**Auditorium armchair with tip-up seat and writing tablet**

**Who and why**
- Conference halls want an upholstered, floor-fixed armchair for listening and note-taking.
- People must get out of a row fast, without first putting anything away.

**Volume, cost, maker**
- 2,000 a year.
- Aim: 320 euros factory cost, and at most 90,000 euros of tools in all.
- We are a contract-furniture maker with wood, metal, foam and upholstery shops. Outside suppliers mould, press, cast, extrude, machine, laminate, plate and wind springs.

**Size**
- First version: a complete chair with two arms. It must also go into rows at seat centres of 600 mm or less.
- At least 430 mm between the arms; seat 380 to 470 mm high.
- Height at most 1,000 mm, for sight lines.
- Depth at most 520 mm with the seat up and the tablet away.
- Tablet at least 220 mm deep and 330 mm across, with 170 mm clear above the seat.
- At most 42 kg.

**Loads**
- Seat: 1,200 N, 60 mm behind its front edge.
- Back: 500 N rearward, 850 mm above the floor.
- Either arm: 350 N sideways.
- Tablet in use: 150 N down, anywhere.

**Behaviour**
- The empty seat rises by itself within 3 seconds, without a bang.
- A person who stands up clears the tablet with under 20 N at its free edge. It then puts itself away within 5 seconds.
- 50,000 seat movements without lubrication.

**Place and upkeep**
- Dry, heated halls with concrete floors.
- The installer supplies M10 anchors. Each permits 5 kN of pull, and they need 60 mm between them.
- Moving parts and floor fixings must be reachable without unbolting the chair.

---

**What the loads ask of the feet**

The arm push is the hard case. With the arm's top at 670 mm, 350 N gives 235 N·m across a foot that is only as wide as the side. If one foot takes it all, two anchors on the middle line of a 72 mm plate pull with 235 N·m / 36 mm / 2 = 3.3 kN each, under the permitted 5 kN. I put them 126 mm apart.

One 30 × 20 mm post with a 2 mm wall has a section modulus of about 1,050 mm³ in that direction, so it would see 220 MPa before any hole is drilled. The back also has to be held about 180 mm or more behind the seat's pivot. Two posts solve both. The rear one leans back 13° and carries the back, the front one leans forward 5.5° beside the pivot, and two rails tie them. At the foot the arm push now gives about 110 MPa in S355.

The back push, 250 N per side at 850 mm, brings 210 N·m to the foot in the other direction. Even if the posts took it in bending alone, that is 78 MPa. A sitter on the front edge brings about the same.

**A side that hides a tablet**

The tablet could hang outside the chair. Board and carrier are 18 mm thick, and there they would stand in the way of the people we want to let out. I put them inside the side instead. The side is 80 mm wide: 1 mm cloth, 4 mm foam and 9 mm plywood on each face leave 52 mm. The frame takes 20 mm of that, which leaves a 32 mm pocket, open at the front. The stowed board's edge stands up to about 18 mm proud of the pocket's mouth, as a grip.

Moulded shells would make a neat side, but I expect tools of that size to eat most of the 90,000 euros. Routed plywood with strips of veneer glued over a form needs only cutter paths and simple forms, so the cost aim settles it. The outer panel hangs on eight push-in clips, with its lower tongue behind the foot cover. Take off the cover, prise off the panel, and the floor nuts, dampers and tablet unit are in reach.

**Raising the seat**

A spring could lift the seat, but it can tire or break. A weight has nothing to set, and 42 kg leaves room for one. A 35 × 50 × 434 mm steel bar in the seat's tail weighs 6.0 kg. With its centre 108 mm behind the pivot it lifts with 6.3 N·m; frame, foam and cover pull down with 4 to 5 N·m by estimate. The rest raises the seat through 80°. A bought disc damper, 2 N·m at 20 rpm, brakes it, and I estimate about 1.4 seconds for the rise.

The pivot and a stop pin 75 mm behind it carry the sitter as a couple. The seat frame's front rail lies 279 mm ahead of the pivot, so each stop takes 1,200 × 279 / 75 / 2 = 2.2 kN and each pivot 2.8 kN. The 28 mm journal bears on 9.5 mm of its acetal bush's length, so that is about 11 MPa, and acetal runs dry. The seat frame is 30 × 20 mm S355 tube with a 2.5 mm wall. At the pivot hole it sees 600 N × 279 mm / 1,430 mm³ = 117 MPa.

A polyurethane ring on each stop pin quietens both ends of the travel. When the seat is loaded, a steel collar lands beside the ring and takes over, so every loaded seat sinks by 0.6°.

**Getting out from behind the tablet**

A board that the user must fold away by hand fails the brief, so it makes two moves after one push. It first tips up 90° about a rod along its outer edge, then swings 153° down and back into the pocket.

Lying level, the board's weight pulls with an estimated 2.15 N·m about the rod, and a torsion spring on the rod gives back 1.75. The remaining 0.4 N·m is about 1 N at the free edge, plus friction. A rising body tips the board, and past about 55° the spring finishes the turn.

A cam on the rod links the moves. With the board level, its round side lies on a ledge of the joint housing, so the tablet can't swing down. With the board upright, a flat on the cam clears the ledge by 0.5 mm and the board sinks. A long tension spring on a 21 mm crank bears most of the weight (112 N × 21 mm = 2.4 N·m with the board out), then passes over centre and holds the board home. The same type of damper as the seat's slows it.

With 150 N near the far corner, the 14 mm rod sees 34 N·m of bending and 51 N·m of torsion, about 205 MPa together. I make it of 16MnCr5, unhardened so that it can be welded to the carrier. The torsion crosses over through 90 mm of the carrier's 6 mm edge, welded to its full depth: 51 N·m / 540 mm³, or about 94 MPa on average.

**What 2,000 a year pays for**

Posts, rails, and seat and back frames all use 30 × 20 mm tube, sawn or bent, then welded. Bends have a 60 mm radius. Steel plates are laser-cut, which needs no tools. The pivot blocks have tracks, pockets and a cradle that would take long to mill from solid, so I die-cast them in aluminium with 2° of draft and mill only the bush seat and screw face. The joint housing, with its curved track and bosses, is investment-cast steel. Seat and back foam are moulded round their frames, and the arm is integral-skin foam moulded over a steel strip that holds the threads. The trims of the pocket are cut from ABS sheet, because two moulds for narrow strips would not pay. Dampers, composite bushes, clips, the rubber bumper and all screws are bought.

**Building it**

Each side frame is welded to its anchor plate and coated. Then come the inner cheek, edge strips, padding, cloth, arm and pivot block. On site the sides stand open on their anchors. The back's four studs drop into four sockets, and cross screws draw them tight, which sets the spacing of the sides; then the floor nuts are tightened. The seat is lowered in at 48°, where its stop pins find their entry slots, and a screw closes each pivot. The seat's damper, the tablet unit, the outer panels and the foot covers follow.

**Where it stands against the brief**

*Size.* There are 480 mm between the arms, the seat is 425 mm high and the chair 910 mm: met. Folded depth is about 460 mm: met. The tablet measures 255 × 349 mm with 189 mm below it: met. Mass is about 37 kg: met.

*Rows.* Missed. Each chair has two sides of its own, so neighbours stand at 640 mm or more. At 560 mm they would have to share a side, and that intermediate side is still to be designed. It has to hold a seat and a back on both faces and still open for the dampers, the tablet unit and the floor nuts. The model doesn't have it.

*Loads.* The tablet's board ends beside the rod, 10 mm inside the rod's centre line. If it reached 21 mm past the rod, about 20 N at that edge (0.4 N·m / 21 mm) would tip it up. As it is, a load anywhere on the board presses it down against its stop. The rod isn't yet shown to hold: its 205 MPa must be compared with the yield point of the unhardened bar, counting the notches at the cam and the cross pin and the heat of welding. If it falls short, the rod must be made thicker. The carrier's weld and the joint behind the rod are to be tested. The posts carry the back load by the sum above, and the arm load if they share it evenly. A push at the arm's front end loads the front post more; that share has to be worked out, and the post's wall thickened if it is too much. At its upper studs the back's frame sees 250 N × 284 mm / 1,010 mm³ = 70 MPa in S235, which it bears; the studs and sockets, the foot plates and their welds, and the plywood and glue under the arm, are to be tested. I estimate a local peak near 200 MPa at the damper spindle's hole in the front post, to be confirmed by test. The seat's frame and bushes hold on mean stresses; the cast pivot blocks and their bolts are to be load-tested. There is one known doubt: the edge of the acetal bush may locally exceed the 32 MPa that it bears for long, so it needs a lasting load test before release, and a longer bush and journal if it creeps. The stop collars may also bed in by a few hundredths of a millimetre.

*Behaviour.* Seat rise, tablet force and stowing time (about 3 seconds by estimate) are to be tested, as are noise and the 50,000 movements.

*Upkeep and floor.* Met for a chair with room at both sides: the outer panels come off with the chair in place, and anchor pull and spacing are within limits. In dry, heated air even the bare steel pins need no coating.

*Cost.* Not costed, neither the 320 euros nor the 90,000 for tools; both need suppliers' prices. Plywood sides, one outside size of tube, sheet-cut trims and one damper type serve it.

design.py (build123d, millimetres) builds the pieces and their assembly, and ends with product, the parts list, where each made piece names the folder of its shop programs. Its other words: bodies: what moves as one, the first standing still; joins: how the copies of a body hold; joints: a tree, each at 0 in the pose drawn; after: joints that move first; holds_by: the pair that keeps a setting, or hand, or load; flexible: thin and springy; stops: copies that meet at the end of a range; springs: their two ends; order: each copy with the way it comes from, and how far; show: about six seconds of the product at work; stands: false if it is held, hung or bolted down; mounted: what a wall, door or bench holds; seat: steadied by a rider; posed: set so for the photo, and falls to its stop; carries: the load of its use; yearly: how many are made in a year; spec: the ratings, loads, sizes and flows of such a product; turn: leaves its place by turning. Part 1 of 2:

FILE: design.py
"""Auditorium armchair with a damped gravity seat and an anti-panic writing tablet that stows in the right side."""
from functools import cache
from math import asin, atan2, cos, degrees, radians, sin, tan

from build123d import *


# Sides, in elevation: x forward from the middle of the foot, z up from the floor. Corners are (x, z, radius).
PITCH = 560
SIDE_W = 80
SIDE_BOTTOM = 28
REAR_EDGE = [(-91, 0), (-91, 220, 550), (-189, 545, 200), (-208, 700)]
FRONT_CENTRE, FRONT_R = (3181, -240), 3100
ARCH_CENTRE, ARCH_R = (115, -128), 780
CLOTH = 1  # covers are drawn as they lie, without their seam allowances
STITCH = 0.15  # the thread line between a border and its panel
SIDE_SEAM = 3  # from the edge to the seam of a panel
PAD, CHEEK, STRIP = 4, 9, 12  # foam, plywood cheek, and edge strip of veneers glued over a form
CORE = SIDE_W / 2 - CLOTH  # this and the next three are depths from the side's middle plane
BORDER = CORE - STITCH
BOX = CORE - PAD
CAVITY = BOX - CHEEK
REAR_BORDER_TOP, FRONT_TOP = 586, 645
REAR_STRIP_TOP, FRONT_STRIP_TOP, TOP_STRIP_X = 584, 642, (-174, 74)
STILE_W = 19
NAIL_D, NAIL_L, NAIL_HEAD = 1.4, 25, 2.1
CLIP_D, CLIP_L, CLIP_HEAD, CLIP_END = 4.2, 22, (10, 1.2), 20  # the outer cheeks pull off their clips for service
TONGUE_W = 156  # an outer cheek's tongue reaches down behind the foot cover
CHEEK_PLAY = (2, 0.5)  # under the tongue, and under the arm

# Foot
FOOT_L, FOOT_W, FOOT_H, COVER_T = 180, 76, 27, 1.2
ANCHOR_W, ANCHOR_T = 72, 10
ANCHOR_PITCH, ANCHOR_SLOT = 126, (16, 12)  # for two M10 floor anchors
COVER_SCREW = (-18, ANCHOR_T / 2)

# Side frame
TUBE_W, TUBE_H, TUBE_R, POST_WALL = 30, 20, 3, 2
FRAME = CAVITY - TUBE_H  # depth of the frame's outer face
RAKE = 13
REAR_POST = (-13, -RAKE, 587)  # x at the foot, lean, length
FRONT_POST = (32, 5.5, 640)
TOP_RAIL_Z = 530
CHEEK_SCREWS = (100, 190, 476)  # along each post
JOINT_SCREWS, SLEEVE_D, SLEEVE_L = (627, 609, 400), 12, 19  # along the front post, into tapped sleeves
STUD_AT, STUD_PITCH = 441, 130  # back sockets along the rear post
SOCKET_D, SOCKET_SLOT, SOCKET_FLATS, BACK_SCREW_AT = 28, (14.4, 14), (25, 12), 21
REACH = 26.5  # the sockets stand so far off the frame

# Arm cap
CAP_REAR, CAP_NOSE = -194, 217
CAP_TOP = [(-196, 602), (20, 662), (215, 665)]
CAP_NOSE_R, CAP_EDGE_R, CAP_UNDER_R = 15, 8, 3
ARM_STRIP_W, ARM_STRIP_T, ARM_STRIP_X, CAP_SCREWS = 60, 6, (-160, 190), (-115, -30, 55)

# Seat pivot
PIVOT = (66, 324)
TILT, STOP_R = 10, 75  # slope of the seat frame; stop pin behind the pivot
LIFT = 90 - TILT
PIVOT_PLATE, PIVOT_PLATE_T = [(-92, 26, 6), (-92, -12, 10), (-24, -52, 10), (22, -52, 8), (22, 26, 6)], 8
DRAFT, CAST_R, STOCK = 2, 0.5, 0.6  # of the castings
BLOCK_R, BLOCK_TOP, BLOCK_FRONT, BLOCK_T, BLOCK_BASE = 94, 28, 25, 17.5, 5
BLOCK_BOLTS = [(-11, -34), (11, -34), (-82, 14), (-68, 14)]
BLOCK_POCKETS = [((-20, -2), (-53, 0)), ((2, 21), (-68, 0)), ((-90, -60), (-10, 23))]
GROOVE_W, ENTRY_X, ENTRY_W = 28, -40, 32  # the stop pin's track, and its way in
CRADLE_FLOOR, CRADLE_WALL, STOP_WALL, FLARE = 6.5, 4.5, 6, (3, 6)
RETAINER, EAR_X = (19.2, 12), BLOCK_FRONT + 0.5  # above the axis, off the block's back
BUSH_D, BUSH_BORE, BUSH_L, BUSH_FLAT = 36, 28, 12, 16.6
PIN_D, PIN_L, COLLAR, STUD_D = 18, 46, (30, 2), 14
PIN_TIP = PITCH / 2 - SIDE_W / 2 - 2
BUFFER_D, BUFFER_BORE, BUFFER_T, STOP_D = 26, 15.4, 4, 16
STOP_LIP, STOP_COLLAR, SAG = 1.5, (25, 6.5), 0.6  # the loaded seat sinks so many degrees, until the collars land

# Seat and back
HALF_W, EDGE_R, SEAM = 225, 8, 4.5
SEAT_TOP, CROWN_R = [(-70, 394), (170, 418), (387, 426)], 1800
SEAT_UNDER = [(397, 357), (146, 298), (-70, 277)]
NOSE_TOP_R, NOSE_UNDER_R, CORNER_R = 28, 22, 12
BACK_REAR = [(-139, 385), (-218, 691), (-244, 909)]
BACK_FACE = [(-180, 911), (-149, 755), (-90, 560)]
BACK_CHIN = (-80, 385)
HOOP_HALF, HOOP_R, SEAT_WALL, BACK_WALL = 207, 60, 2.5, 1.5
HOOP_W = 2 * HOOP_HALF + TUBE_H
SEAT_HOOP, BACK_HOOP = (-90, 283), (-20, 432)  # open end and cross rail, along the frame
WEIGHT = (35, 50)
STRAP_W, STRAP_T = 50, 1.5
SEAT_STRAPS, BACK_STRAPS = (-37.5, 37.5, 112.5, 187.5), (65, 195, 310)
TAG, TAG_AT, TAG_LEAN = (7, 40, 0.5), (-214, 708), 9.5

# Tablet: the board in plan, x forward from the joint, y from the rod toward the lap
JOINT = (146, 622)
BOARD = [(78, 10, 6), (333, 10, 40), (333, 284, 25), (277, 359, 60), (193, 359, 50), (110, 232, 30), (78, 28, 100)]
BOARD_T, BOARD_UNDER, BOARD_EDGE_R = 12, -2, 3
CARRIER_X, CARRIER_Y, CARRIER_T = (83, 180), (6.75, 100), 6  # flat; its outer edge is welded along the rod, to its full depth
CARRIER_TAPER = 40  # it spreads a lean along the weld
BOARD_SCREWS, THREAD_DEPTH = [(97, 20), (120, 20), (160, 20), (120, 86)], 7.2
ROD_D, ROD_FILLET = 14, 3
ROD_END, TAIL_D = 173, 16
CAM_D, CAM_FLAT, CAM_X, CAM_FLAT_X = 21, 3.5, (42, 58.5), (46, 55.5)
FIT = 0.1  # running clearance, off the shafts
FOLD, SWING = 90, 153
OVERSWING = 1.2  # the cam is lifted so far above its ledge before the board is laid down
KNUCKLE_X, KNUCKLE_H, KNUCKLE_W, CROSS_PIN_X, CROSS_PIN_D = (-24, 8.5), 24, 22, -14, 8
TRUNNION_D, JOINT_BUSH_D, SQUARE, SQUARE_END = 16, 18, 8, 24.5
PLATE, JOINT_GAP = 4, 22.4  # the plate, the housing's wall and the crank arm are equally thick
JOINT_BACK = JOINT_GAP / 2 + PLATE
HOUSING_R, HOUSING_TOP, HOUSING_REAR = 55.5, 24.5, (-66, -17)
ROD_DEPTH = FRAME - JOINT_BACK
TRACK_R, TRACK_W, TRACK_END, TRACK_TOP, HOLLOW_R = 51, 6, -172, CAM_FLAT + 0.5, 10.75
BOSS_D, WEB, BOSSES, BOSS_THREAD = 12, 5, [(43, 17), (-34, 16)], 13.5  # the first stands over the ledge
PILLAR_D, PILLAR_POCKET = 16, (11, 7.2)  # over the post
JOINT_PLATE = [(-92, -248, 8), (-32, -248, 8), (52, 0, 20), (52, 24, 8), (-67, 24, 6)]
# The fold spring lifts the level board with 1.75 N m against its weight's 2.15, and from 55 degrees on it turns it upright.
FOLD_WIRE, FOLD_R, FOLD_X, FOLD_TURNS, FOLD_PRELOAD = 2.4, 9.5, (11.3, 39.3), 11.5, 205
LEG_KINK, LEG_R, LEG_L, LEG_SLOT = (7.5, 34), 3.6, 2.8, (2.6, 6.5, 8.1)  # the slots' width, length, and floor from the axis
# The stowing spring leaves 0.85 to 1.6 N m toward home over the whole swing; against the damper the board lands at 1 rad/s.
CRANK, CRANK_W, CRANK_OFF = 21, 12, JOINT_BACK + 0.6
SPRING_REACH, SPRING_ANGLE = 240, 260  # its anchor, from the joint
SPRING_D, SPRING_WIRE, SPRING_COILS, SPRING_FREE, SPRING_OFF = 14.4, 2.6, 69, 219.3, 27.3
SPRING_PITCH, SPRING_FORCE = 2.8, (112, 6)  # wound open, so without initial tension; newtons at its drawn length, and their tolerance
POST_D, POST_HEAD, NECK_D, NECK_W, TIGHT, HOOK = 6, (8, 2), 4, 3, 0.02, 4.6  # the pins that its hooks hang on
DAMPER, DAMPER_FLANGE, DAMPER_EARS, ROTOR_D = (42.8, 10.3), (47, 1.6), (56, 9), 14  # the trade's 47 mm disc damper
# A second such damper, on the left front post, brakes the seat. Its spindle floats in both squares, so it carries torque only.
SPINDLE_D, SPINDLE_SQUARE, SPINDLE_END, SPINDLE_PLAY, SPINDLE_HOLE = 10, SQUARE - 2 * FIT, 10, 2, 12.2
SPINDLE_L = PITCH / 2 - FRAME - PIN_TIP - SPINDLE_PLAY  # between its shoulders
DRIVE_DEPTH, DRIVE_PILOT = SPINDLE_END + 1, (8.4, 13)  # the square socket in the pivot pin
BUMPER_D, BUMPER_H, BUMPER_SEAT, BUMPER_X = 28, 25, 5.6, 255  # it meets the board's edge squarely
TAB_X, TAB_W, TAB_T = (-16, 58), 30, 8
TRIM_T, TRIM_BOTTOM = 3, 168
SLOT_TRIM_W, PANEL_TRIM_W = 27, 10  # on either side of the pocket's mouth
TRIM_SCREWS, PANEL_TRIM_SCREWS = (200, 400, 600), (190, 330, 470, 610)

ON = (Align.CENTER, Align.CENTER, Align.MIN)
UNDER = (Align.CENTER, Align.CENTER, Align.MAX)


def polar(r, angle):
    return r * cos(radians(angle)), r * sin(radians(angle))


def on_post(post, along):
    """x and z of a point on a post's centre line."""
    x, lean, _ = post
    return x + along * sin(radians(lean)), ANCHOR_T + along * cos(radians(lean))


def from_joint(point):
    return point[0] - JOINT[0], point[1] - JOINT[1]


SOCKETS = [on_post(REAR_POST, STUD_AT + k * STUD_PITCH) for k in (0, 1)]
CHEEK_POINTS = [on_post(post, along) for post in (REAR_POST, FRONT_POST) for along in CHEEK_SCREWS]
JOINT_POINTS = [on_post(FRONT_POST, along) for along in JOINT_SCREWS]
PILLARS = [from_joint(point) for point in JOINT_POINTS[:2]]
DAMPER_SCREWS = [(way * DAMPER_EARS[0] / 2, 0) for way in (1, -1)]
SPRING_ENDS = [(-CRANK, 0), polar(SPRING_REACH, SPRING_ANGLE)]
SPRING_L = (Vector(SPRING_ENDS[1]) - Vector(SPRING_ENDS[0])).length + 2 * HOOK
SEAT_AT = Pos(PIVOT[0], 0, PIVOT[1]) * Rot(0, -TILT, 0)
STUDS = [(x - (SOCKET_SLOT[0] - STUD_D + FIT) / 2, z) for x, z in SOCKETS]  # drawn against the sockets' rear walls
BACK_AT = Pos(STUDS[0][0], 0, STUDS[0][1]) * Rot(0, -90 - RAKE, 0)
SEAT_PINS, BACK_PINS = [(0, PIN_D), (-STOP_R, PIN_D)], [(0, STUD_D), (STUD_PITCH, STUD_D)]
ENTRY_LIFT = LIFT + degrees(asin(ENTRY_X / STOP_R))  # the seat goes in at this angle


def rounded(corners):
    """A polygon whose corners are (x, y) or (x, y, radius)."""
    with BuildSketch() as shape:
        Polygon(*[c[:2] for c in corners], align=None)
        for x, y, *radius in corners:
            if radius:
                fillet(shape.vertices().sort_by_distance((x, y, 0))[0], radius[0])
    return shape.sketch


def window(x, y, z):
    """A box between three pairs of limits."""
    return Solid.make_box(x[1] - x[0], y[1] - y[0], z[1] - z[0], Plane((x[0], y[0], z[0])))


def slab(outline, thickness):
    with BuildPart() as flat:
        with BuildSketch():
            add(outline)
        extrude(amount=thickness)
    return flat.part


# ---------------------------------------------------------------- foot and side frame

def make_anchor_plate():
    with BuildPart() as plate:
        with BuildSketch():
            RectangleRounded(FOOT_L - 2 * COVER_T, ANCHOR_W, 2)
            with GridLocations(ANCHOR_PITCH, 0, 2, 1):
                SlotOverall(*ANCHOR_SLOT, rotation=90, mode=Mode.SUBTRACT)
        extrude(amount=ANCHOR_T)
        with Locations(*cover_screws(COVER_T, (1, -1))):
            Hole(2, 7)
            Hole(1.65, 10)
    return plate.part


def cover_screws(inset, faces=(1,)):
    y, z = COVER_SCREW
    return [Pos(way * (FOOT_L / 2 - inset), face * y, z) * Rot(0, way * 90, 0) for face in faces for way in (1, -1)]


def make_foot_cover():
    """One long face and half of each end; two of them close a foot."""
    x, y, t, joint = FOOT_L / 2, FOOT_W / 2, COVER_T, -0.15
    with BuildPart() as cover:
        with BuildSketch(Plane.XY.offset(0.5)):
            add(rounded([(-x, joint), (-x, -y, 2 * t), (x, -y, 2 * t), (x, joint), (x - t, joint), (x - t, t - y, t), (t - x, t - y, t), (t - x, joint)]))
        extrude(amount=FOOT_H - 0.5)
        with Locations(*cover_screws(0)):
            Hole(2.25, t)
    return cover.part


def tube_section(wall):
    with BuildSketch() as section:
        RectangleRounded(TUBE_W, TUBE_H, TUBE_R)
        if wall:
            offset(amount=-wall, mode=Mode.SUBTRACT)
    return section.sketch


def tube(length, start=0, end=0, wall=POST_WALL, holes=()):
    """Rectangular tube along z with mitred ends, and cross holes given as (x, z, diameter)."""
    with BuildPart() as cut:
        with BuildSketch(Plane.XY.offset(-TUBE_W)):
            add(tube_section(wall))
        extrude(amount=length + 2 * TUBE_W)
        split(bisect_by=Plane(Rot(0, -start, 0)))
        split(bisect_by=Plane(Pos(0, 0, length) * Rot(0, -end, 0)), keep=Keep.BOTTOM)
        for x, z, d in holes:
            with Locations(Pos(x, 0, z) * Rot(90, 0, 0)):
                Hole(d / 2)
    return cut.part


POST_PIVOT = Vector(PIVOT[0] - FRONT_POST[0], PIVOT[1] - ANCHOR_T).rotate(Axis.Z, FRONT_POST[1])  # across and along the front post
CHEEK_PILOTS = [(0, along, 3.3) for along in CHEEK_SCREWS]
DAMPER_HOLES = [(POST_PIVOT.X, POST_PIVOT.Y, SPINDLE_HOLE)] + [(POST_PIVOT.X, POST_PIVOT.Y + ear, 3.3) for ear, _ in DAMPER_SCREWS]
FRONT_POST_HOLES = CHEEK_PILOTS + DAMPER_HOLES + [(0, along, SLEEVE_D + 2 * FIT) for along in JOINT_SCREWS]


def make_rear_post():
    return tube(REAR_POST[2], REAR_POST[1], holes=CHEEK_PILOTS)


def make_front_post():
    return tube(FRONT_POST[2], FRONT_POST[1], holes=FRONT_POST_HOLES)


def make_joint_sleeve():
    """It is flush with the post under the joint plate, and plug-welded on the other face only."""
    with BuildPart() as sleeve:
        Cylinder(SLEEVE_D / 2, SLEEVE_L, align=ON)
        Hole(3)
    return sleeve.part


def rail_ends(z):
    """x of the facing flanks of the two posts."""
    return [x + (z - ANCHOR_T) * tan(radians(lean)) + way * TUBE_W / 2 / cos(radians(lean))
            for (x, lean, _), way in ((REAR_POST, 1), (FRONT_POST, -1))]


def make_rail(z):
    rear, front = rail_ends(z)
    return tube(front - rear, -REAR_POST[1], -FRONT_POST[1])


def make_top_rail():
    return make_rail(TOP_RAIL_Z)


def make_mid_rail():
    return make_rail(PIVOT[1])


def make_pivot_plate():
    """It is welded on over a jig pin through the spindle's holes, which lines the pivot up with the damper."""
    with BuildPart() as plate:
        with BuildSketch():
            add(rounded(PIVOT_PLATE))
        extrude(amount=PIVOT_PLATE_T)
        Hole(SPINDLE_HOLE / 2)
        with Locations(*BLOCK_BOLTS):
            Hole(3)
    return plate.part


def make_back_socket():
    with BuildPart() as socket:
        Cylinder(SOCKET_D / 2, REACH, align=ON)
        with BuildSketch(Plane.XY.offset(REACH)):
            SlotCenterPoint((0, SOCKET_D / 2), (0, 0), SOCKET_SLOT[0])
        extrude(amount=-SOCKET_SLOT[1], mode=Mode.SUBTRACT)
        with BuildSketch(Plane.XY.offset(REACH)), GridLocations(SOCKET_FLATS[0] + SOCKET_D, 0, 2, 1):
            Rectangle(SOCKET_D, SOCKET_D)
        extrude(amount=-SOCKET_FLATS[1], mode=Mode.SUBTRACT)
        with Locations(Pos(0, 0, BACK_SCREW_AT) * Rot(0, 90, 0)):
            Hole(2.75)
    return socket.part


# ---------------------------------------------------------------- side box and its upholstery

@cache
def fan(inset):
    """The side between its rear and front edges, running on above and below."""
    with BuildSketch() as shape:
        add(rounded(REAR_EDGE + [(300, 700), (300, 0)]))
        if inset:
            offset(amount=-inset, kind=Kind.INTERSECTION)
        with Locations(FRONT_CENTRE):
            Circle(FRONT_R + inset, mode=Mode.SUBTRACT)
    return shape.sketch


@cache
def elevation(inset, below_arch):
    with BuildSketch() as shape:
        add(fan(inset))
        with Locations(ARCH_CENTRE):
            Circle(ARCH_R - below_arch, mode=Mode.INTERSECT)
        with Locations((0, SIDE_BOTTOM)):
            Rectangle(PITCH, PITCH, align=(Align.CENTER, Align.MAX), mode=Mode.SUBTRACT)
    return shape.sketch


def block_outline(margin=0):
    r, front, top = BLOCK_R + margin, BLOCK_FRONT + margin, BLOCK_TOP + margin
    return rounded([(-r, top, 6 + margin), (-r, -r, r), (front - 14, -r, 14 + margin), (front, -66, 14 + margin),
                    (front, 0, 30), (front + 2, top, 3 + margin)])


def pierced(outline, thickness, margin, holes):
    """An inner layer of a side, open for the pivot block; holes are (points, diameter)."""
    with BuildPart() as layer:
        with BuildSketch():
            add(outline)
            with Locations(PIVOT):
                add(block_outline(margin), mode=Mode.SUBTRACT)
            for points, d in holes:
                with Locations(*points):
                    Circle(d / 2, mode=Mode.SUBTRACT)
        extrude(amount=thickness)
    return layer.part


def clipped_cheek(hand):
    with BuildPart() as cheek:
        with BuildSketch() as outline:
            add(elevation(CLOTH, CLOTH + CHEEK_PLAY[1]))
            with Locations((0, ANCHOR_T + CHEEK_PLAY[0])):
                Rectangle(TONGUE_W, SIDE_BOTTOM, align=(Align.CENTER, Align.MIN))
            fillet([corner for corner in outline.vertices() if abs(corner.X) < TONGUE_W / 2 + 1], 6)
            with Locations(*[point for points in clips(hand) for point in points]):
                Circle(CLIP_D / 2, mode=Mode.SUBTRACT)
        extrude(amount=CHEEK)
    return cheek.part


def make_outer_cheek():
    return clipped_cheek(-1)


def edge_pilots():
    return [Location(Plane.XZ).inverse() * Pos(0, -CHEEK / 2, 0) * on_front(z, CLOTH) for z in PANEL_TRIM_SCREWS]


@cache
def pocket_cheek_blank():
    """The right side's outer cheek, with a window for the damper."""
    with BuildPart() as cheek:
        add(clipped_cheek(1))
        with BuildSketch(), Locations(JOINT):
            Circle(DAMPER_FLANGE[0] / 2 + 1)
            SlotCenterToCenter(DAMPER_EARS[0], DAMPER_EARS[1] + 3)
        extrude(amount=CHEEK, mode=Mode.SUBTRACT)
    return cheek.part


def make_pocket_cheek():
    with BuildPart() as cheek:
        add(pocket_cheek_blank())
        with Locations(*edge_pilots()):
            Hole(0.9, 14)
    return cheek.part


def make_inner_cheek():
    """It is routed with the outer cheeks' clip holes too. Jig pins through them hold each strip by its own while it is glued and nailed."""
    locators = [point for points in clips(-1) for point in points] + clip_points(front_path(TRIM_BOTTOM))[1:]
    return pierced(elevation(CLOTH, CLOTH), CHEEK, 3, [(SOCKETS, SOCKET_D + 8), (CHEEK_POINTS, 4.5), (locators, CLIP_D)])


def make_outer_pad():
    return slab(elevation(CLOTH + PAD, CLOTH), PAD)


def make_inner_pad():
    return pierced(elevation(CLOTH + PAD, CLOTH), PAD, 1, [(SOCKETS, SOCKET_D + 1), (CHEEK_POINTS, 10)])


def make_outer_panel():
    return slab(elevation(SIDE_SEAM, 0), CLOTH)


def make_inner_panel():
    return pierced(elevation(SIDE_SEAM, 0), CLOTH, 1, [(SOCKETS, SOCKET_D + 1)])


def on_arch(x, inset):
    """A place on the arch, its z axis pointing outward."""
    angle = degrees(asin((x - ARCH_CENTRE[0]) / ARCH_R))
    return Pos(ARCH_CENTRE[0], 0, ARCH_CENTRE[1]) * Rot(0, angle, 0) * Pos(0, 0, ARCH_R - inset)


def on_front(z, inset):
    """A place on the front edge, its z axis pointing outward."""
    angle = degrees(asin((z - FRONT_CENTRE[1]) / FRONT_R))
    return Pos(FRONT_CENTRE[0], 0, FRONT_CENTRE[1]) * Rot(0, 90 + angle, 0) * Pos(0, 0, -FRONT_R - inset)


def arc(on, start, end, inset):
    return Wire(Edge.make_three_point_arc(*[on(at, inset).position for at in (start, (start + end) / 2, end)]))


@cache
def rear_path():
    centre_line = (Plane.XZ * fan(CLOTH + STRIP / 2)).wire()
    return Wire(centre_line.intersect(window((-PITCH, 0), (-1, 1), (SIDE_BOTTOM, REAR_STRIP_TOP))).edges())


def front_path(top=FRONT_STRIP_TOP):
    return arc(on_front, SIDE_BOTTOM + 1, top, CLOTH + STRIP / 2)


def top_path():
    return arc(on_arch, *TOP_STRIP_X, CLOTH + STRIP / 2)


def clip_points(path):
    """Near each end of a strip, and in the middle of a long one."""
    along = [CLIP_END, *[path.length / 2] * (path.length > 400), path.length - CLIP_END]
    return [(p.X, p.Z) for p in (path @ (at / path.length) for at in along)]


def clips(hand):
    """In the rear, top and front strips; the pocket has only a sill, and one more clip in the joint's housing."""
    paths = rear_path(), top_path(), front_path(TRIM_BOTTOM if hand == 1 else FRONT_STRIP_TOP)
    return [*map(clip_points, paths), *[[(JOINT[0] + BOSSES[0][0], JOINT[1] + BOSSES[0][1])]] * (hand == 1)]


def clip_holes(path, *faces):
    """faces: the y of each edge of the strip that takes clips or jig pins."""
    return [Location(Plane((x, y, z), z_dir=(0, y, 0))) for x, z in clip_points(path) for y in faces]

def band(path, width, thickness, holes=(), d=0, clipped=()):
    """A flat section that follows a path in the side's plane."""
    with BuildPart() as strip:
        with BuildSketch(Plane(path @ 0, x_dir=(0, 1, 0), z_dir=path % 0)):
            Rectangle(width, thickness)
        sweep(path=path)
        for place in holes:
            with Locations(place):
                Hole(d / 2, thickness)
        for place in clip_holes(path, *clipped):
            with Locations(place):
                Hole(CLIP_D / 2, CLIP_DEPTH)
    return strip.part


def cap_screws(inset):
    return [on_arch(x, inset) for x in CAP_SCREWS]


CLIP_DEPTH = CLIP_L - CHEEK + 2
SILL_W = 2 * CAVITY - STILE_W


def make_rear_strip():
    return band(rear_path(), 2 * CAVITY, STRIP, clipped=(CAVITY, -CAVITY))


def make_top_strip():
    return band(top_path(), 2 * CAVITY, STRIP, cap_screws(CLOTH + STRIP / 2), 5.5, clipped=(CAVITY, -CAVITY))


def make_front_strip():
    return band(front_path(), 2 * CAVITY, STRIP, clipped=(CAVITY, -CAVITY))


def sill_holes(width):
    """The sill's clip holes run right through sill and stile, for the jig pins."""
    return clip_holes(front_path(TRIM_BOTTOM), -width / 2)


def pinned(strip, width):
    with BuildPart() as drilled:
        add(strip)
        with Locations(*sill_holes(width)):
            Hole(CLIP_D / 2, width)
    return drilled.part


def make_pocket_stile():
    return pinned(band(front_path(), STILE_W, STRIP, [on_front(z, CLOTH + STRIP / 2) for z in TRIM_SCREWS], 2), STILE_W)


def make_pocket_sill():
    return pinned(band(front_path(TRIM_BOTTOM), SILL_W, STRIP), SILL_W)


def make_panel_clip():
    """Its thin fins bend back in the hole."""
    with BuildPart() as clip:
        Cylinder(CLIP_D / 2 - 0.6, CLIP_L, align=UNDER)
        with Locations(*[(0, 0, -z) for z in range(3, CLIP_L, 3)]):
            Cylinder(CLIP_D / 2 + 0.25, 0.6)
        Cylinder(CLIP_HEAD[0] / 2, CLIP_HEAD[1], align=ON)
    return clip.part


def make_nail():
    with BuildPart() as nail:
        Cylinder(NAIL_D / 2, NAIL_L, align=UNDER)
        Cylinder(NAIL_HEAD / 2, 1, align=UNDER)
    return nail.part


@cache
def padded_side(inset):
    """The padded box with its edges rounded: under the cloth, or over it."""
    with BuildPart() as side:
        with BuildSketch(Plane.XZ):
            add(fan(inset))
        extrude(amount=SIDE_W / 2 - inset, both=True)
        rim = side.edges().group_by(Axis.Y)
        fillet([e for e in rim[0] + rim[-1] if e.bounding_box().size.Z > 1], CLOTH + PAD - inset)
    return side.part


def border(x, y, top):
    """Cloth that is drawn over an edge of the box, within these limits."""
    with BuildPart() as cloth:
        add(padded_side(0))
        add(padded_side(CLOTH), mode=Mode.SUBTRACT)
        add(window(x, y, (SIDE_BOTTOM, top)), mode=Mode.INTERSECT)
    return cloth.part


# A border covers an edge strip; a lip covers the edge of a cheek, so that an outer cheek comes off with its cloth.
REAR, FRONT = (-PITCH, 0), (0, PITCH)
RIGHT_LIP, LEFT_LIP = (-BORDER, -CAVITY - STITCH), (CAVITY + STITCH, BORDER)


def make_rear_border():
    return border(REAR, (-CAVITY, CAVITY), REAR_BORDER_TOP)


def make_right_rear_lip():
    return border(REAR, RIGHT_LIP, REAR_BORDER_TOP)


def make_left_rear_lip():
    return border(REAR, LEFT_LIP, REAR_BORDER_TOP)


def make_front_border():
    return border(FRONT, (-BORDER, CAVITY), FRONT_TOP)


def make_left_front_lip():
    return border(FRONT, LEFT_LIP, FRONT_TOP)


def make_outer_lip():
    return border(FRONT, RIGHT_LIP, FRONT_TOP)


def make_inner_lip():
    return border(FRONT, (CAVITY - STILE_W, BORDER), FRONT_TOP)


def make_sill_border():
    return border(FRONT, (-CAVITY, CAVITY - STILE_W), TRIM_BOTTOM)


def top_border_path():
    return arc(on_arch, CAP_REAR + 2, CAP_NOSE - 7, CLOTH / 2)


def make_top_border():
    return band(top_border_path(), 2 * CORE, CLOTH, cap_screws(CLOTH / 2), 7)


def trim_path():
    return arc(on_front, TRIM_BOTTOM, FRONT_TOP - 2, -TRIM_T / 2)


def trim_screws(heights):
    return [on_front(z, -TRIM_T) * Rot(0, 0, 90) for z in heights]


def trim(width, heights, screw_d):
    with BuildPart() as strip:
        add(band(trim_path(), width, TRIM_T))
        with Locations(*trim_screws(heights)):
            CounterSinkHole(screw_d / 2 + 0.2, screw_d + 0.1, TRIM_T + 1, 90)
    return strip.part


def make_slot_trim():
    return trim(SLOT_TRIM_W, TRIM_SCREWS, 3)


def make_panel_trim():
    return trim(PANEL_TRIM_W, PANEL_TRIM_SCREWS, 2.5)


def arm_strip_path():
    return arc(on_arch, *ARM_STRIP_X, -ARM_STRIP_T / 2)


def make_arm_strip():
    """It lies on the top strip and the inner cheek."""
    return band(arm_strip_path(), ARM_STRIP_W, ARM_STRIP_T, cap_screws(-ARM_STRIP_T / 2), 5)


def plugged_strip():
    """The strip as it stands in the cap's mould; the plugs in its threads leave room for the screws' tips."""
    with BuildPart() as insert:
        add(band(arm_strip_path(), ARM_STRIP_W, ARM_STRIP_T))
        with Locations(*cap_screws(-ARM_STRIP_T)):
            Cylinder(3, 4)
    return insert.part


@cache
def cap_body():
    under = [(p.X, p.Z) for p in (on_arch(x, 0).position for x in (CAP_NOSE, 0, CAP_REAR))]
    with BuildPart() as cap:
        with BuildSketch(Plane.XZ) as profile:
            with BuildLine():
                ThreePointArc(*CAP_TOP)
                Line(CAP_TOP[-1], under[0])
                ThreePointArc(*under)
                Line(under[-1], CAP_TOP[0])
            make_face()
            fillet(profile.vertices().sort_by_distance((*CAP_TOP[-1], 0))[0], CAP_NOSE_R)
            fillet(profile.vertices().sort_by_distance((*CAP_TOP[0], 0))[0], CAP_EDGE_R + 0.5)
        extrude(amount=SIDE_W / 2, both=True)
        rim = cap.edges().group_by(Axis.Y)
        fillet([e for e in rim[0] + rim[-1] if e.geom_type == GeomType.LINE or abs(e.radius - ARCH_R) > 1], CAP_EDGE_R)
        fillet(cap.faces().sort_by_distance(on_arch(0, 0).position)[0].edges(), CAP_UNDER_R)
    return cap.part


def make_arm_cap():
    with BuildPart() as cap:
        add(cap_body())
        add(plugged_strip(), mode=Mode.SUBTRACT)
    return cap.part


# ---------------------------------------------------------------- seat pivot

GROOVE_SPARE = degrees((GROOVE_W - BUFFER_D) / 2 / STOP_R)
GROOVE_START = 180 + TILT + GROOVE_SPARE


def groove():
    """The track of the stop pin's buffer, which meets one end with the seat down and the other with it up, and its way in."""
    with BuildSketch() as shape:
        SlotArc(CenterArc((0, 0), STOP_R, GROOVE_START, LIFT - 2 * GROOVE_SPARE, mode=Mode.PRIVATE), GROOVE_W)
        rear, front = ENTRY_X - ENTRY_W / 2, ENTRY_X + ENTRY_W / 2
        ends = [(x, -(STOP_R ** 2 - x ** 2) ** 0.5) for x in (rear, front)]
        Polygon(*ends, (front, 2 * BLOCK_TOP), (rear, 2 * BLOCK_TOP), align=None)
        fillet([shape.vertices().sort_by_distance((*end, 0))[0] for end in ends], 1.5)
    return shape.sketch


def cradle():
    """The bush's seat as cast, closed underneath, with a flared mouth."""
    half, (wider, high) = BUSH_D / 2 - STOCK, FLARE
    with BuildSketch() as shape:
        Circle(half)
        flank = [(half, 0), (half, BLOCK_TOP - high), (half + wider, BLOCK_TOP), (half + wider, 2 * BLOCK_TOP)]
        Polygon(*flank, *[(-x, y) for x, y in reversed(flank)], align=None)
    return shape.sketch


def tip_notch():
    """In the cradle's rear wall, for the retainer screw."""
    with BuildSketch() as shape, Locations((-BUSH_D / 2, RETAINER[0])):
        RectangleRounded(BUSH_D / 2, 5.2, 1)
    return shape.sketch


def recesses():
    """Room for the bolts' heads, and even walls. A rib stays under the cradle."""
    with BuildSketch() as shape:
        for (x0, x1), (y0, y1) in BLOCK_POCKETS:
            with Locations((x0, y0)):
                Rectangle(x1 - x0, y1 - y0, align=Align.MIN)
        Circle(BUSH_D / 2 + CRADLE_WALL, mode=Mode.SUBTRACT)
        with Locations(polar(STOP_R, GROOVE_START)):
            Circle(GROOVE_W / 2 + STOP_WALL, mode=Mode.SUBTRACT)
        with Locations((0, -STOP_R)):
            Circle(GROOVE_W / 2 + BLOCK_BASE, mode=Mode.SUBTRACT)
        fillet(shape.vertices(), 1.8)
    return shape.sketch


def die_core(outline, floor, depth):
    """The steel that forms a pocket: drafted, with a rounded tip."""
    with BuildPart() as core:
        with BuildSketch(Plane.XY.offset(floor)):
            add(outline)
        extrude(amount=depth, taper=-DRAFT)
        fillet(core.edges().group_by(Axis.Z)[0], CAST_R)
    return core.part


@cache
def block_casting():
    """The left block: x is forward, y up, and z points to the seat."""
    with BuildPart() as block:
        with BuildSketch():
            add(block_outline())
        extrude(amount=BLOCK_T, taper=DRAFT)
        for pocket, floor in ((recesses(), BLOCK_BASE), (groove(), BLOCK_BASE), (cradle(), CRADLE_FLOOR), (tip_notch(), RETAINER[1] - 3)):
            add(die_core(pocket, floor, BLOCK_T), mode=Mode.SUBTRACT)
    return block.part


EAR_CUTTER = 12
EAR_CUT = (EAR_X + EAR_CUTTER / 2, RETAINER[0] - 5)
RETAINER_THREAD = EAR_X - BUSH_D / 2 + 2


@cache
def machined_block():
    with BuildPart() as block:
        add(block_casting())
        with BuildSketch(Plane.XY.offset(CRADLE_FLOOR)):  # milled: the bush's seat, and a face for the retainer screw's head
            SlotCenterPoint((0, BLOCK_TOP), (0, 0), BUSH_D)
            with Locations(EAR_CUT):
                SlotCenterPoint((0, BLOCK_TOP), (0, 0), EAR_CUTTER)
        extrude(amount=BLOCK_T, mode=Mode.SUBTRACT)
        with Locations(*BLOCK_BOLTS):
            Hole(3.3)
        with Locations(Pos(EAR_X, *RETAINER) * Rot(0, 90, 0)):
            Hole(2.5, RETAINER_THREAD)
    return block.part


def make_left_pivot_block():
    with BuildPart() as block:
        add(machined_block())
        Hole(SPINDLE_HOLE / 2)
    return block.part


def make_pivot_block():
    return mirror(machined_block(), Plane.YZ)


def make_pivot_bush():
    """It runs dry; the retainer over its flat keeps it from turning."""
    with BuildPart() as bush:
        Cylinder((BUSH_D - FIT) / 2, BUSH_L, align=ON)
        chamfer(bush.edges().filter_by(GeomType.CIRCLE), 0.5)
        Hole(BUSH_BORE / 2)
        split(bisect_by=Plane.XZ.offset(-BUSH_FLAT))
    return bush.part


def make_seat_buffer():
    """A ring on the stop pin, which quietens both of the seat's stops. The pin's collar limits its squeeze to an eighth."""
    with BuildPart() as buffer:
        Cylinder(BUFFER_D / 2, BUFFER_T, align=ON)
        Hole(BUFFER_BORE / 2)
    return buffer.part


def seat_pin(*steps):
    """steps: (diameter, length) from the tip to the shank."""
    with BuildPart() as pin:
        z = 0
        for d, length in (*steps, (PIN_D - FIT, PIN_L - sum(length for _, length in steps))):
            with Locations((0, 0, z)):
                Cylinder(d / 2, length, align=UNDER)
            z -= length
        ends = pin.edges().filter_by(GeomType.CIRCLE).sort_by(Axis.Z)
        chamfer([ends[0], ends[-1]], 1)
    return pin.part


def make_pivot_pin():
    """Both pins are alike; the left one's socket turns the damper's spindle."""
    with BuildPart() as pin:
        add(seat_pin((BUSH_BORE - FIT, BUSH_L), COLLAR))
        Hole(DRIVE_PILOT[0] / 2, DRIVE_PILOT[1])
        Box(SQUARE, SQUARE, DRIVE_DEPTH, align=UNDER, mode=Mode.SUBTRACT)
    return pin.part


def make_damper_spindle():
    """Its shoulders keep it between the pivot pin and the damper."""
    with BuildPart() as spindle:
        with BuildSketch():
            Circle(SPINDLE_D / 2)
            Rectangle(SPINDLE_SQUARE, SPINDLE_SQUARE, mode=Mode.INTERSECT)
        extrude(amount=SPINDLE_L / 2 + SPINDLE_END, both=True)
        Cylinder(SPINDLE_D / 2, SPINDLE_L)
    return spindle.part


def make_stop_pin():
    """The buffer lies between a lip and a collar. The collar has the track's draft; it lands there and carries the sitter."""
    d, length = STOP_COLLAR
    with BuildPart() as pin:
        add(seat_pin((PIN_D - FIT, STOP_LIP), (STOP_D - FIT, BUFFER_T)))
        with BuildSketch(Plane.XY.offset(-STOP_LIP - BUFFER_T)):
            Circle(d / 2)
        extrude(amount=-length, taper=-DRAFT)
    return pin.part


STUD_HOLE = PIN_TIP - (PITCH / 2 - CAVITY - BACK_SCREW_AT)  # from the tip


def make_back_stud():
    """The welding jig holds it by its cross hole, so the back gauges the spacing of the sides."""
    with BuildPart() as stud:
        Cylinder(STUD_D / 2 - FIT / 2, PIN_L, align=UNDER)
        chamfer(stud.edges().filter_by(GeomType.CIRCLE), 1)
        with Locations(Pos(0, 0, -STUD_HOLE) * Rot(0, 90, 0)):
            Hole(2.5)
    return stud.part


# ---------------------------------------------------------------- seat and back, each about its frame: x along it, z across

def hoop_path(ends):
    with BuildLine() as path:
        FilletPolyline((ends[0], -HOOP_HALF), (ends[1], -HOOP_HALF), (ends[1], HOOP_HALF), (ends[0], HOOP_HALF), radius=HOOP_R)
    return path.wire()


def hoop(ends, wall, pins=()):
    with BuildPart() as frame:
        with BuildSketch(Plane((ends[0], -HOOP_HALF, 0), x_dir=(0, 0, 1), z_dir=(1, 0, 0))):
            add(tube_section(wall))
        sweep(path=hoop_path(ends))
        for x, d in pins:
            with Locations(Pos(x, 0, 0) * Rot(90, 0, 0)):
                Hole(d / 2)
    return frame.part


def make_seat_frame():
    return hoop(SEAT_HOOP, SEAT_WALL, SEAT_PINS)


def make_back_frame():
    return hoop(BACK_HOOP, BACK_WALL, BACK_PINS)


def make_counterweight():
    with BuildPart() as bar:
        Box(WEIGHT[0], HOOP_W, WEIGHT[1], align=(Align.MAX, Align.CENTER, Align.MIN))
    return bar.part


def make_back_rail():
    return tube(HOOP_W, wall=BACK_WALL)


def make_strap():
    """Elastic webbing, stretched round both legs of a frame and sewn into a loop."""
    with BuildPart() as strap:
        with BuildSketch(Plane.YZ):
            RectangleRounded(HOOP_W + 2 * STRAP_T, TUBE_W + 2 * STRAP_T, TUBE_R + STRAP_T)
            RectangleRounded(HOOP_W, TUBE_W, TUBE_R, mode=Mode.SUBTRACT)
        extrude(amount=STRAP_W / 2, both=True)
    return strap.part


WEIGHT_AT = Pos(SEAT_HOOP[0], 0, -TUBE_W / 2)
BACK_RAIL_AT = Location(Plane((BACK_HOOP[0] - TUBE_H / 2, -HOOP_W / 2, 0), x_dir=(0, 0, 1), z_dir=(0, 1, 0)))


def pin_places(x):
    return [Pos(x, -hand * PIN_TIP, 0) * Rot(hand * 90, 0, 0) for hand in (1, -1)]


def skeleton(ends, cross_bar, pins, straps):
    """All that stands in the foam mould, as one solid."""
    with BuildPart() as insert:
        add(hoop(ends, wall=0))
        add(cross_bar)
        for x, d in pins:
            with Locations(*pin_places(x)):
                Cylinder(d / 2, PIN_L, align=UNDER)
        with Locations(*[(x, 0, 0) for x in straps]):
            add(make_strap())
    return insert.part


def seat_skeleton():
    return skeleton(SEAT_HOOP, WEIGHT_AT * make_counterweight(), SEAT_PINS, SEAT_STRAPS)


def back_skeleton():
    return skeleton(BACK_HOOP, BACK_RAIL_AT * tube(HOOP_W, wall=0), BACK_PINS, BACK_STRAPS)


@cache
def seat_profile():
    with BuildSketch() as profile:
        with BuildLine():
            FilletPolyline(*SEAT_TOP, radius=CROWN_R)
            Line(SEAT_TOP[-1], SEAT_UNDER[0])
            ThreePointArc(*SEAT_UNDER)
            Line(SEAT_UNDER[-1], SEAT_TOP[0])
        make_face()
        for corner, r in ((SEAT_TOP[-1], NOSE_TOP_R), (SEAT_UNDER[0], NOSE_UNDER_R), (SEAT_TOP[0], NOSE_UNDER_R), (SEAT_UNDER[-1], CORNER_R)):
            fillet(profile.vertices().sort_by_distance((*corner, 0))[0], r)
    return Rot(0, 0, -TILT) * Pos(-PIVOT[0], -PIVOT[1]) * profile.sketch


@cache
def back_profile():
    with BuildSketch() as profile:
        with BuildLine():
            ThreePointArc(*BACK_REAR)
            Line(BACK_REAR[-1], BACK_FACE[0])
            face = ThreePointArc(*BACK_FACE)
            TangentArc(BACK_FACE[-1], BACK_CHIN, tangent=face % 1)  # lumbar swell
            Line(BACK_CHIN, BACK_REAR[0])
        make_face()
        for corner in (BACK_REAR[0], BACK_REAR[-1], BACK_FACE[0], BACK_CHIN):
            fillet(profile.vertices().sort_by_distance((*corner, 0))[0], CORNER_R)
    return Rot(0, 0, -90 - RAKE) * Pos(-STUDS[0][0], -STUDS[0][1]) * profile.sketch


@cache
def cushion(profile, inset):
    """A cushion with its edges rounded: under the cloth, or over it."""
    with BuildPart() as body:
        with BuildSketch(Plane.XZ):
            add(profile())
            if inset:
                offset(amount=-inset)
        extrude(amount=HALF_W - inset, both=True)
        rim = body.edges().group_by(Axis.Y)
        fillet(rim[0] + rim[-1], EDGE_R - inset)
    return body.part


def foam(profile, insert):
    with BuildPart() as body:
        add(cushion(profile, CLOTH))
        add(insert, mode=Mode.SUBTRACT)
    return body.part


def wrap(profile):
    with BuildPart() as cloth:
        add(cushion(profile, 0))
        add(cushion(profile, CLOTH), mode=Mode.SUBTRACT)
        Box(2 * PITCH, 2 * (HALF_W - CLOTH - STITCH), PITCH, mode=Mode.INTERSECT)
    return cloth.part


def end_panel(profile, pins):
    with BuildPart() as panel:
        with BuildSketch():
            add(profile())
            offset(amount=-SEAM)
            for x, d in pins:
                with Locations((x, 0)):
                    Circle(d / 2 + 0.5, mode=Mode.SUBTRACT)
        extrude(amount=CLOTH)
    return panel.part


def make_seat_foam():
    return foam(seat_profile, seat_skeleton())


def make_back_foam():
    return foam(back_profile, back_skeleton())


def make_seat_wrap():
    return wrap(seat_profile)


def make_back_wrap():
    return wrap(back_profile)


def make_seat_panel():
    return end_panel(seat_profile, [(0, COLLAR[0]), SEAT_PINS[1]])


def make_back_panel():
    return end_panel(back_profile, BACK_PINS)


def make_seam_tag():
    with BuildPart() as tag:
        with BuildSketch():
            RectangleRounded(TAG[0], TAG[1], 1)
        extrude(amount=TAG[2])
    return tag.part


# ---------------------------------------------------------------- tablet; in the joint x is forward, y up and z outward

def make_tablet_board():
    with BuildPart() as board:
        with BuildSketch(Plane.XY.offset(BOARD_UNDER)):
            add(rounded(BOARD))
        extrude(amount=BOARD_T)
        rim = board.edges().group_by(Axis.Z)
        fillet(rim[0] + rim[-1], BOARD_EDGE_R)
        with Locations(*[(x, y, BOARD_UNDER) for x, y in BOARD_SCREWS]):
            Cylinder(2, THREAD_DEPTH, align=ON, mode=Mode.SUBTRACT)
            Cylinder(1.65, THREAD_DEPTH + 1.2, align=ON, mode=Mode.SUBTRACT)
    return board.part


def make_tablet_carrier():
    (x0, x1), (y0, y1) = CARRIER_X, CARRIER_Y
    with BuildPart() as carrier:
        with BuildSketch():
            add(rounded([(x0, y0), (x1, y0, 3), (x1 - CARRIER_TAPER, y1, 12), (x0 + 12, y1, 12), (x0, 30, 30)]))
        extrude(amount=CARRIER_T)
        with Locations(*[Pos(x, y) * Rot(180, 0, 0) for x, y in BOARD_SCREWS]):
            CounterSinkHole(2.25, 4.5, CARRIER_T, 90)
    return carrier.part

def make_tablet_rod():
    """The round side of the cam lies on the housing's ledge; its flat lets it pass once the board is upright."""
    width, length, floor = LEG_SLOT
    with BuildPart() as rod:
        for d, (x0, x1) in ((TAIL_D - FIT, (KNUCKLE_X[0], CAM_X[0])), (CAM_D, CAM_X), (ROD_D, (CAM_X[1], ROD_END))):
            with BuildSketch(Plane.YZ.offset(x0)):
                Circle(d / 2)
            extrude(amount=x1 - x0)
        ends = rod.edges().filter_by(GeomType.CIRCLE).sort_by(Axis.X)
        chamfer([ends[0], ends[-1]], 0.5)
        for x, r in zip(CAM_X, (0.4, ROD_FILLET)):
            fillet(rod.edges().filter_by(GeomType.CIRCLE).filter_by_position(Axis.X, x, x).sort_by(SortBy.RADIUS)[0], r)
        add(window(CAM_FLAT_X, (CAM_FLAT, CAM_D), (-CAM_D, CAM_D)), mode=Mode.SUBTRACT)
        add(window((CAM_X[0] - 1, CAM_X[0] + length), (floor, CAM_D), (-width / 2, width / 2)), mode=Mode.SUBTRACT)
        with Locations((CROSS_PIN_X, 0, 0)):
            Hole(CROSS_PIN_D / 2)
    return rod.part

def knuckle_outline():
    (x0, x1), half = KNUCKLE_X, KNUCKLE_H / 2
    return rounded([(x0, -half, 2), (x1, -half, 1), (x1, half, 1), (x0, half, 2)])


def make_knuckle():
    """Both ends of the rod's cross pin run in notches, from their round ends (board level) to their floors (board upright)."""
    width, length, _ = LEG_SLOT
    with BuildPart() as knuckle:
        with BuildSketch():
            add(knuckle_outline())
        extrude(amount=KNUCKLE_W / 2, both=True)
        Cylinder((TRUNNION_D - FIT) / 2, JOINT_BACK - 2 * FIT, align=ON)
        Cylinder((TRUNNION_D - FIT) / 2, CRANK_OFF + PLATE, align=UNDER)
        Box(SQUARE - FIT, SQUARE - FIT, SQUARE_END, align=ON)  # turns the damper
        with Locations((0, 0, -CRANK_OFF)):
            Box(2 * TRUNNION_D, CRANK_W + FIT, PLATE, align=UNDER, mode=Mode.SUBTRACT)  # keys the crank arm
        Cylinder(2, CRANK_OFF, align=UNDER, mode=Mode.SUBTRACT)
        with Locations(Plane.YZ):
            Hole(TAIL_D / 2)
        for way in (1, -1):
            with BuildSketch(Plane.XY.offset(way * CROSS_PIN_D / 2)):
                SlotCenterPoint((CROSS_PIN_X, way * KNUCKLE_H / 2), (CROSS_PIN_X, way * FIT), CROSS_PIN_D + 2 * FIT)
            extrude(amount=-way * KNUCKLE_W, mode=Mode.SUBTRACT)
        add(window((KNUCKLE_X[1] - length, KNUCKLE_X[1]), (-KNUCKLE_H, 0), (-width / 2, width / 2)), mode=Mode.SUBTRACT)
    return knuckle.part


def fold_leg():
    """The wire from the last coil on: a kink toward the rod, a bend, and the leg, which lies over the x axis."""
    with BuildLine(Plane.XY.offset((FOLD_X[1] - FOLD_X[0]) / 2)) as turn:
        JernArc((FOLD_R, 0), (0, -1), LEG_KINK[0], -LEG_KINK[1])
    kink, along = turn.edge(), Vector(0, 0, 1)
    knee = kink @ 1 + (kink % 1 + along) * LEG_R
    leg = Wire([kink, Edge.make_tangent_arc(kink @ 1, kink % 1, knee), Edge.make_line(knee, knee + along * LEG_L)])
    return Rot(0, 0, -degrees(atan2(knee.Y, knee.X))) * leg


def make_fold_spring():
    """Wound to the left about z, so that laying the board down winds it tighter. Its coils are drawn as a plain ring."""
    with BuildPart() as spring:
        Cylinder(FOLD_R + FOLD_WIRE / 2, FOLD_X[1] - FOLD_X[0] + FOLD_WIRE)
        Hole(FOLD_R - FOLD_WIRE / 2)
        for end in (0, 180):
            path = Wire((Rot(0, end, 0) * fold_leg()).edges()[1:])
            with BuildSketch(Plane(path @ 0, z_dir=path % 0)):
                Circle(FOLD_WIRE / 2 - 0.01)
            sweep(path=path)
    return spring.part


def make_crank_arm():
    with BuildPart() as arm:
        with BuildSketch():
            SlotCenterPoint((-CRANK / 2, 0), (0, 0), CRANK_W)
            with Locations((0, 0)):
                Rectangle(CRANK_W, CRANK_W)
        extrude(amount=PLATE)
        with Locations(Rot(180, 0, 0)):
            CounterSinkHole(2.25, 4.5, PLATE, 90)
        with Locations(SPRING_ENDS[0]):
            Hole(POST_D / 2)
    return arm.part


def above_ledge(r):
    """How far above the ledge's edge the centre of a circle lies that rests on it."""
    return (r ** 2 - TRACK_TOP ** 2) ** 0.5


@cache
def housing_casting():
    """The track keeps the board from being laid down before it is out. Hollowed for the cam, it is the ledge; the boss above ends the swing."""
    face = Plane.XY.offset(JOINT_GAP / 2)
    with BuildPart() as housing:
        with BuildSketch(face.offset(PLATE)):
            Circle(HOUSING_R)
            split(bisect_by=Plane.XZ)
            add(rounded([(*HOUSING_REAR, 8), (0, HOUSING_REAR[1]), (HOUSING_R, 0), (HOUSING_R, HOUSING_TOP, 7), (HOUSING_REAR[0], HOUSING_TOP, 6)]))
        extrude(amount=-PLATE, taper=DRAFT)
        with BuildSketch(face):
            SlotArc(CenterArc((0, 0), TRACK_R, TRACK_END, -TRACK_END, mode=Mode.PRIVATE), TRACK_W)
        extrude(amount=TRACK_TOP - JOINT_GAP / 2, taper=DRAFT)
        with BuildSketch(face), Locations(*BOSSES):
            Circle(BOSS_D / 2)
        extrude(amount=-JOINT_GAP, taper=DRAFT)
        for ends, width in ((PILLARS, PILLAR_D), ((PILLARS[0], BOSSES[1]), WEB)):
            with BuildSketch(face):
                SlotArc(Line(*ends, mode=Mode.PRIVATE), width)
            extrude(amount=-JOINT_GAP, taper=DRAFT)
        inside = housing.faces().filter_by(Plane.XY).sort_by(Axis.Z)[-2]
        fillet([edge for root in inside.inner_wires() for edge in root.edges()], 1)
        with BuildSketch(Plane.YZ), Locations((above_ledge(HOLLOW_R) - above_ledge(CAM_D / 2), 0)):
            Circle(HOLLOW_R)
        extrude(amount=HOUSING_R, mode=Mode.SUBTRACT)
        with BuildSketch(mode=Mode.PRIVATE) as heads, Locations(*PILLARS):
            Circle(PILLAR_POCKET[0] / 2)
        add(die_core(heads.sketch, JOINT_BACK - PILLAR_POCKET[1], PILLAR_D), mode=Mode.SUBTRACT)
    return housing.part


def make_joint_housing():
    with BuildPart() as housing:
        add(housing_casting())
        Hole(JOINT_BUSH_D / 2)
        for points, d in ((PILLARS, 6.6), (DAMPER_SCREWS, 4), (BOSSES, 4.2)):
            with Locations(*points):
                Hole(d / 2)
        with Locations(*[(x, y, -JOINT_GAP / 2) for x, y in BOSSES]):
            Hole(2.5, BOSS_THREAD)
    return housing.part


def make_joint_plate():
    with BuildPart() as plate:
        with BuildSketch():
            add(rounded(JOINT_PLATE))
        extrude(amount=PLATE)
        Hole(JOINT_BUSH_D / 2)
        with Locations(*[Pos(boss) * Rot(180, 0, 0) for boss in BOSSES]):
            CounterSinkHole(2.75, 5.6, PLATE, 90)
        with Locations(SPRING_ENDS[1]):
            Hole(POST_D / 2)
        with Locations(*map(from_joint, JOINT_POINTS)):
            Hole(3.3)
    return plate.part


def spring_post(shoulder):
    """A knurled pin, pressed in up to its shoulder; the hook lies in its neck, on z = 0."""
    with BuildPart() as post:
        Cylinder((POST_D + TIGHT) / 2, shoulder + PLATE, align=ON)
        with Locations((0, 0, shoulder)):
            Cylinder(POST_HEAD[0] / 2, shoulder + NECK_W / 2 + POST_HEAD[1], align=UNDER)
        ends = post.edges().filter_by(GeomType.CIRCLE).sort_by(Axis.Z)
        chamfer([ends[0], ends[-1]], 0.5)
        Cylinder(POST_D, NECK_W, mode=Mode.SUBTRACT)
        Cylinder(NECK_D / 2, NECK_W)
    return post.part


def make_crank_pin():
    return spring_post(SPRING_OFF - CRANK_OFF - PLATE)


def make_anchor_pin():
    return spring_post(SPRING_OFF - JOINT_BACK)


def make_stowing_spring():
    with BuildPart() as spring:
        Cylinder(SPRING_D / 2, SPRING_L, align=ON)
        Hole(SPRING_D / 2 - SPRING_WIRE)
        with Locations(*[Pos(0, 0, z) * Rot(90, 0, 0) for z in (HOOK, SPRING_L - HOOK)]):
            Hole(POST_HEAD[0] / 2 + FIT)  # the eyes of the hooks
    return spring.part


def make_stop_tab():
    """It stands on the rear post, across the pocket, and backs the bumper."""
    foot = FRAME - ROD_DEPTH
    with BuildPart() as tab:
        add(window(TAB_X, (foot - TAB_W, foot), (-TAB_T, 0)))
        Hole(2.5)
    return tab.part


def make_bumper():
    with BuildPart() as bumper:
        Cone(BUMPER_D / 2, BUMPER_D / 2 - 2, BUMPER_H, align=ON)
        fillet(bumper.edges().group_by(Axis.Z)[-1], 2)
        with Locations((0, 0, BUMPER_H)):
            CounterBoreHole(2.65, 5.5, BUMPER_H - BUMPER_SEAT)
    return bumper.part


# ---------------------------------------------------------------- standard parts: a screw's shank points to -z

def make_screw(d, length, head_d, head_h, head):
    # Tapping and wood screws have a cross recess, drawn as a socket like the others
    with BuildPart() as screw:
        Cylinder(d / 2, length, align=UNDER)
        if head == "countersunk":
            Cone(d / 2, head_d / 2, head_h, align=UNDER)
        elif head:
            Cylinder(head_d / 2, head_h, align=ON)
            fillet(screw.edges().group_by(Axis.Z)[-1], head_h * (0.75 if head == "round" else 0.1))
        with BuildSketch(screw.faces().sort_by(Axis.Z)[-1]):
            RegularPolygon(d * 0.3, 6)
        extrude(amount=-d * 0.35, mode=Mode.SUBTRACT)
    return screw.part


def make_ring(outside, bore, length):
    with BuildPart() as ring:
        Cylinder(outside / 2, length, align=ON)
        Hole(bore / 2)
    return ring.part


def make_cross_pin():
    """Its domed ends are pressed flush with the knuckle's flanks."""
    with BuildPart() as pin:
        Cylinder(CROSS_PIN_D / 2, KNUCKLE_W)
        Sphere(KNUCKLE_W / 2, mode=Mode.INTERSECT)
    return pin.part


def make_damper_case():
    with BuildPart() as case:
        with BuildSketch():
            Circle(DAMPER_FLANGE[0] / 2)
            SlotCenterToCenter(*DAMPER_EARS)
        extrude(amount=DAMPER_FLANGE[1])
        Cylinder(DAMPER[0] / 2, DAMPER[1], align=ON)
        Hole(ROTOR_D / 2)
        with Locations(*DAMPER_SCREWS):
            Hole(2.25)
    return case.part


def make_damper_rotor():
    with BuildPart() as rotor:
        with BuildSketch(Plane.XY.offset(0.3)):
            Circle((ROTOR_D - FIT) / 2)
            Rectangle(SQUARE, SQUARE, mode=Mode.SUBTRACT)
        extrude(amount=DAMPER[1] - 0.6)
    return rotor.part


# ---------------------------------------------------------------- places; hand is 1 for the sitter's right, -1 for the left

HANDS = (1, -1)
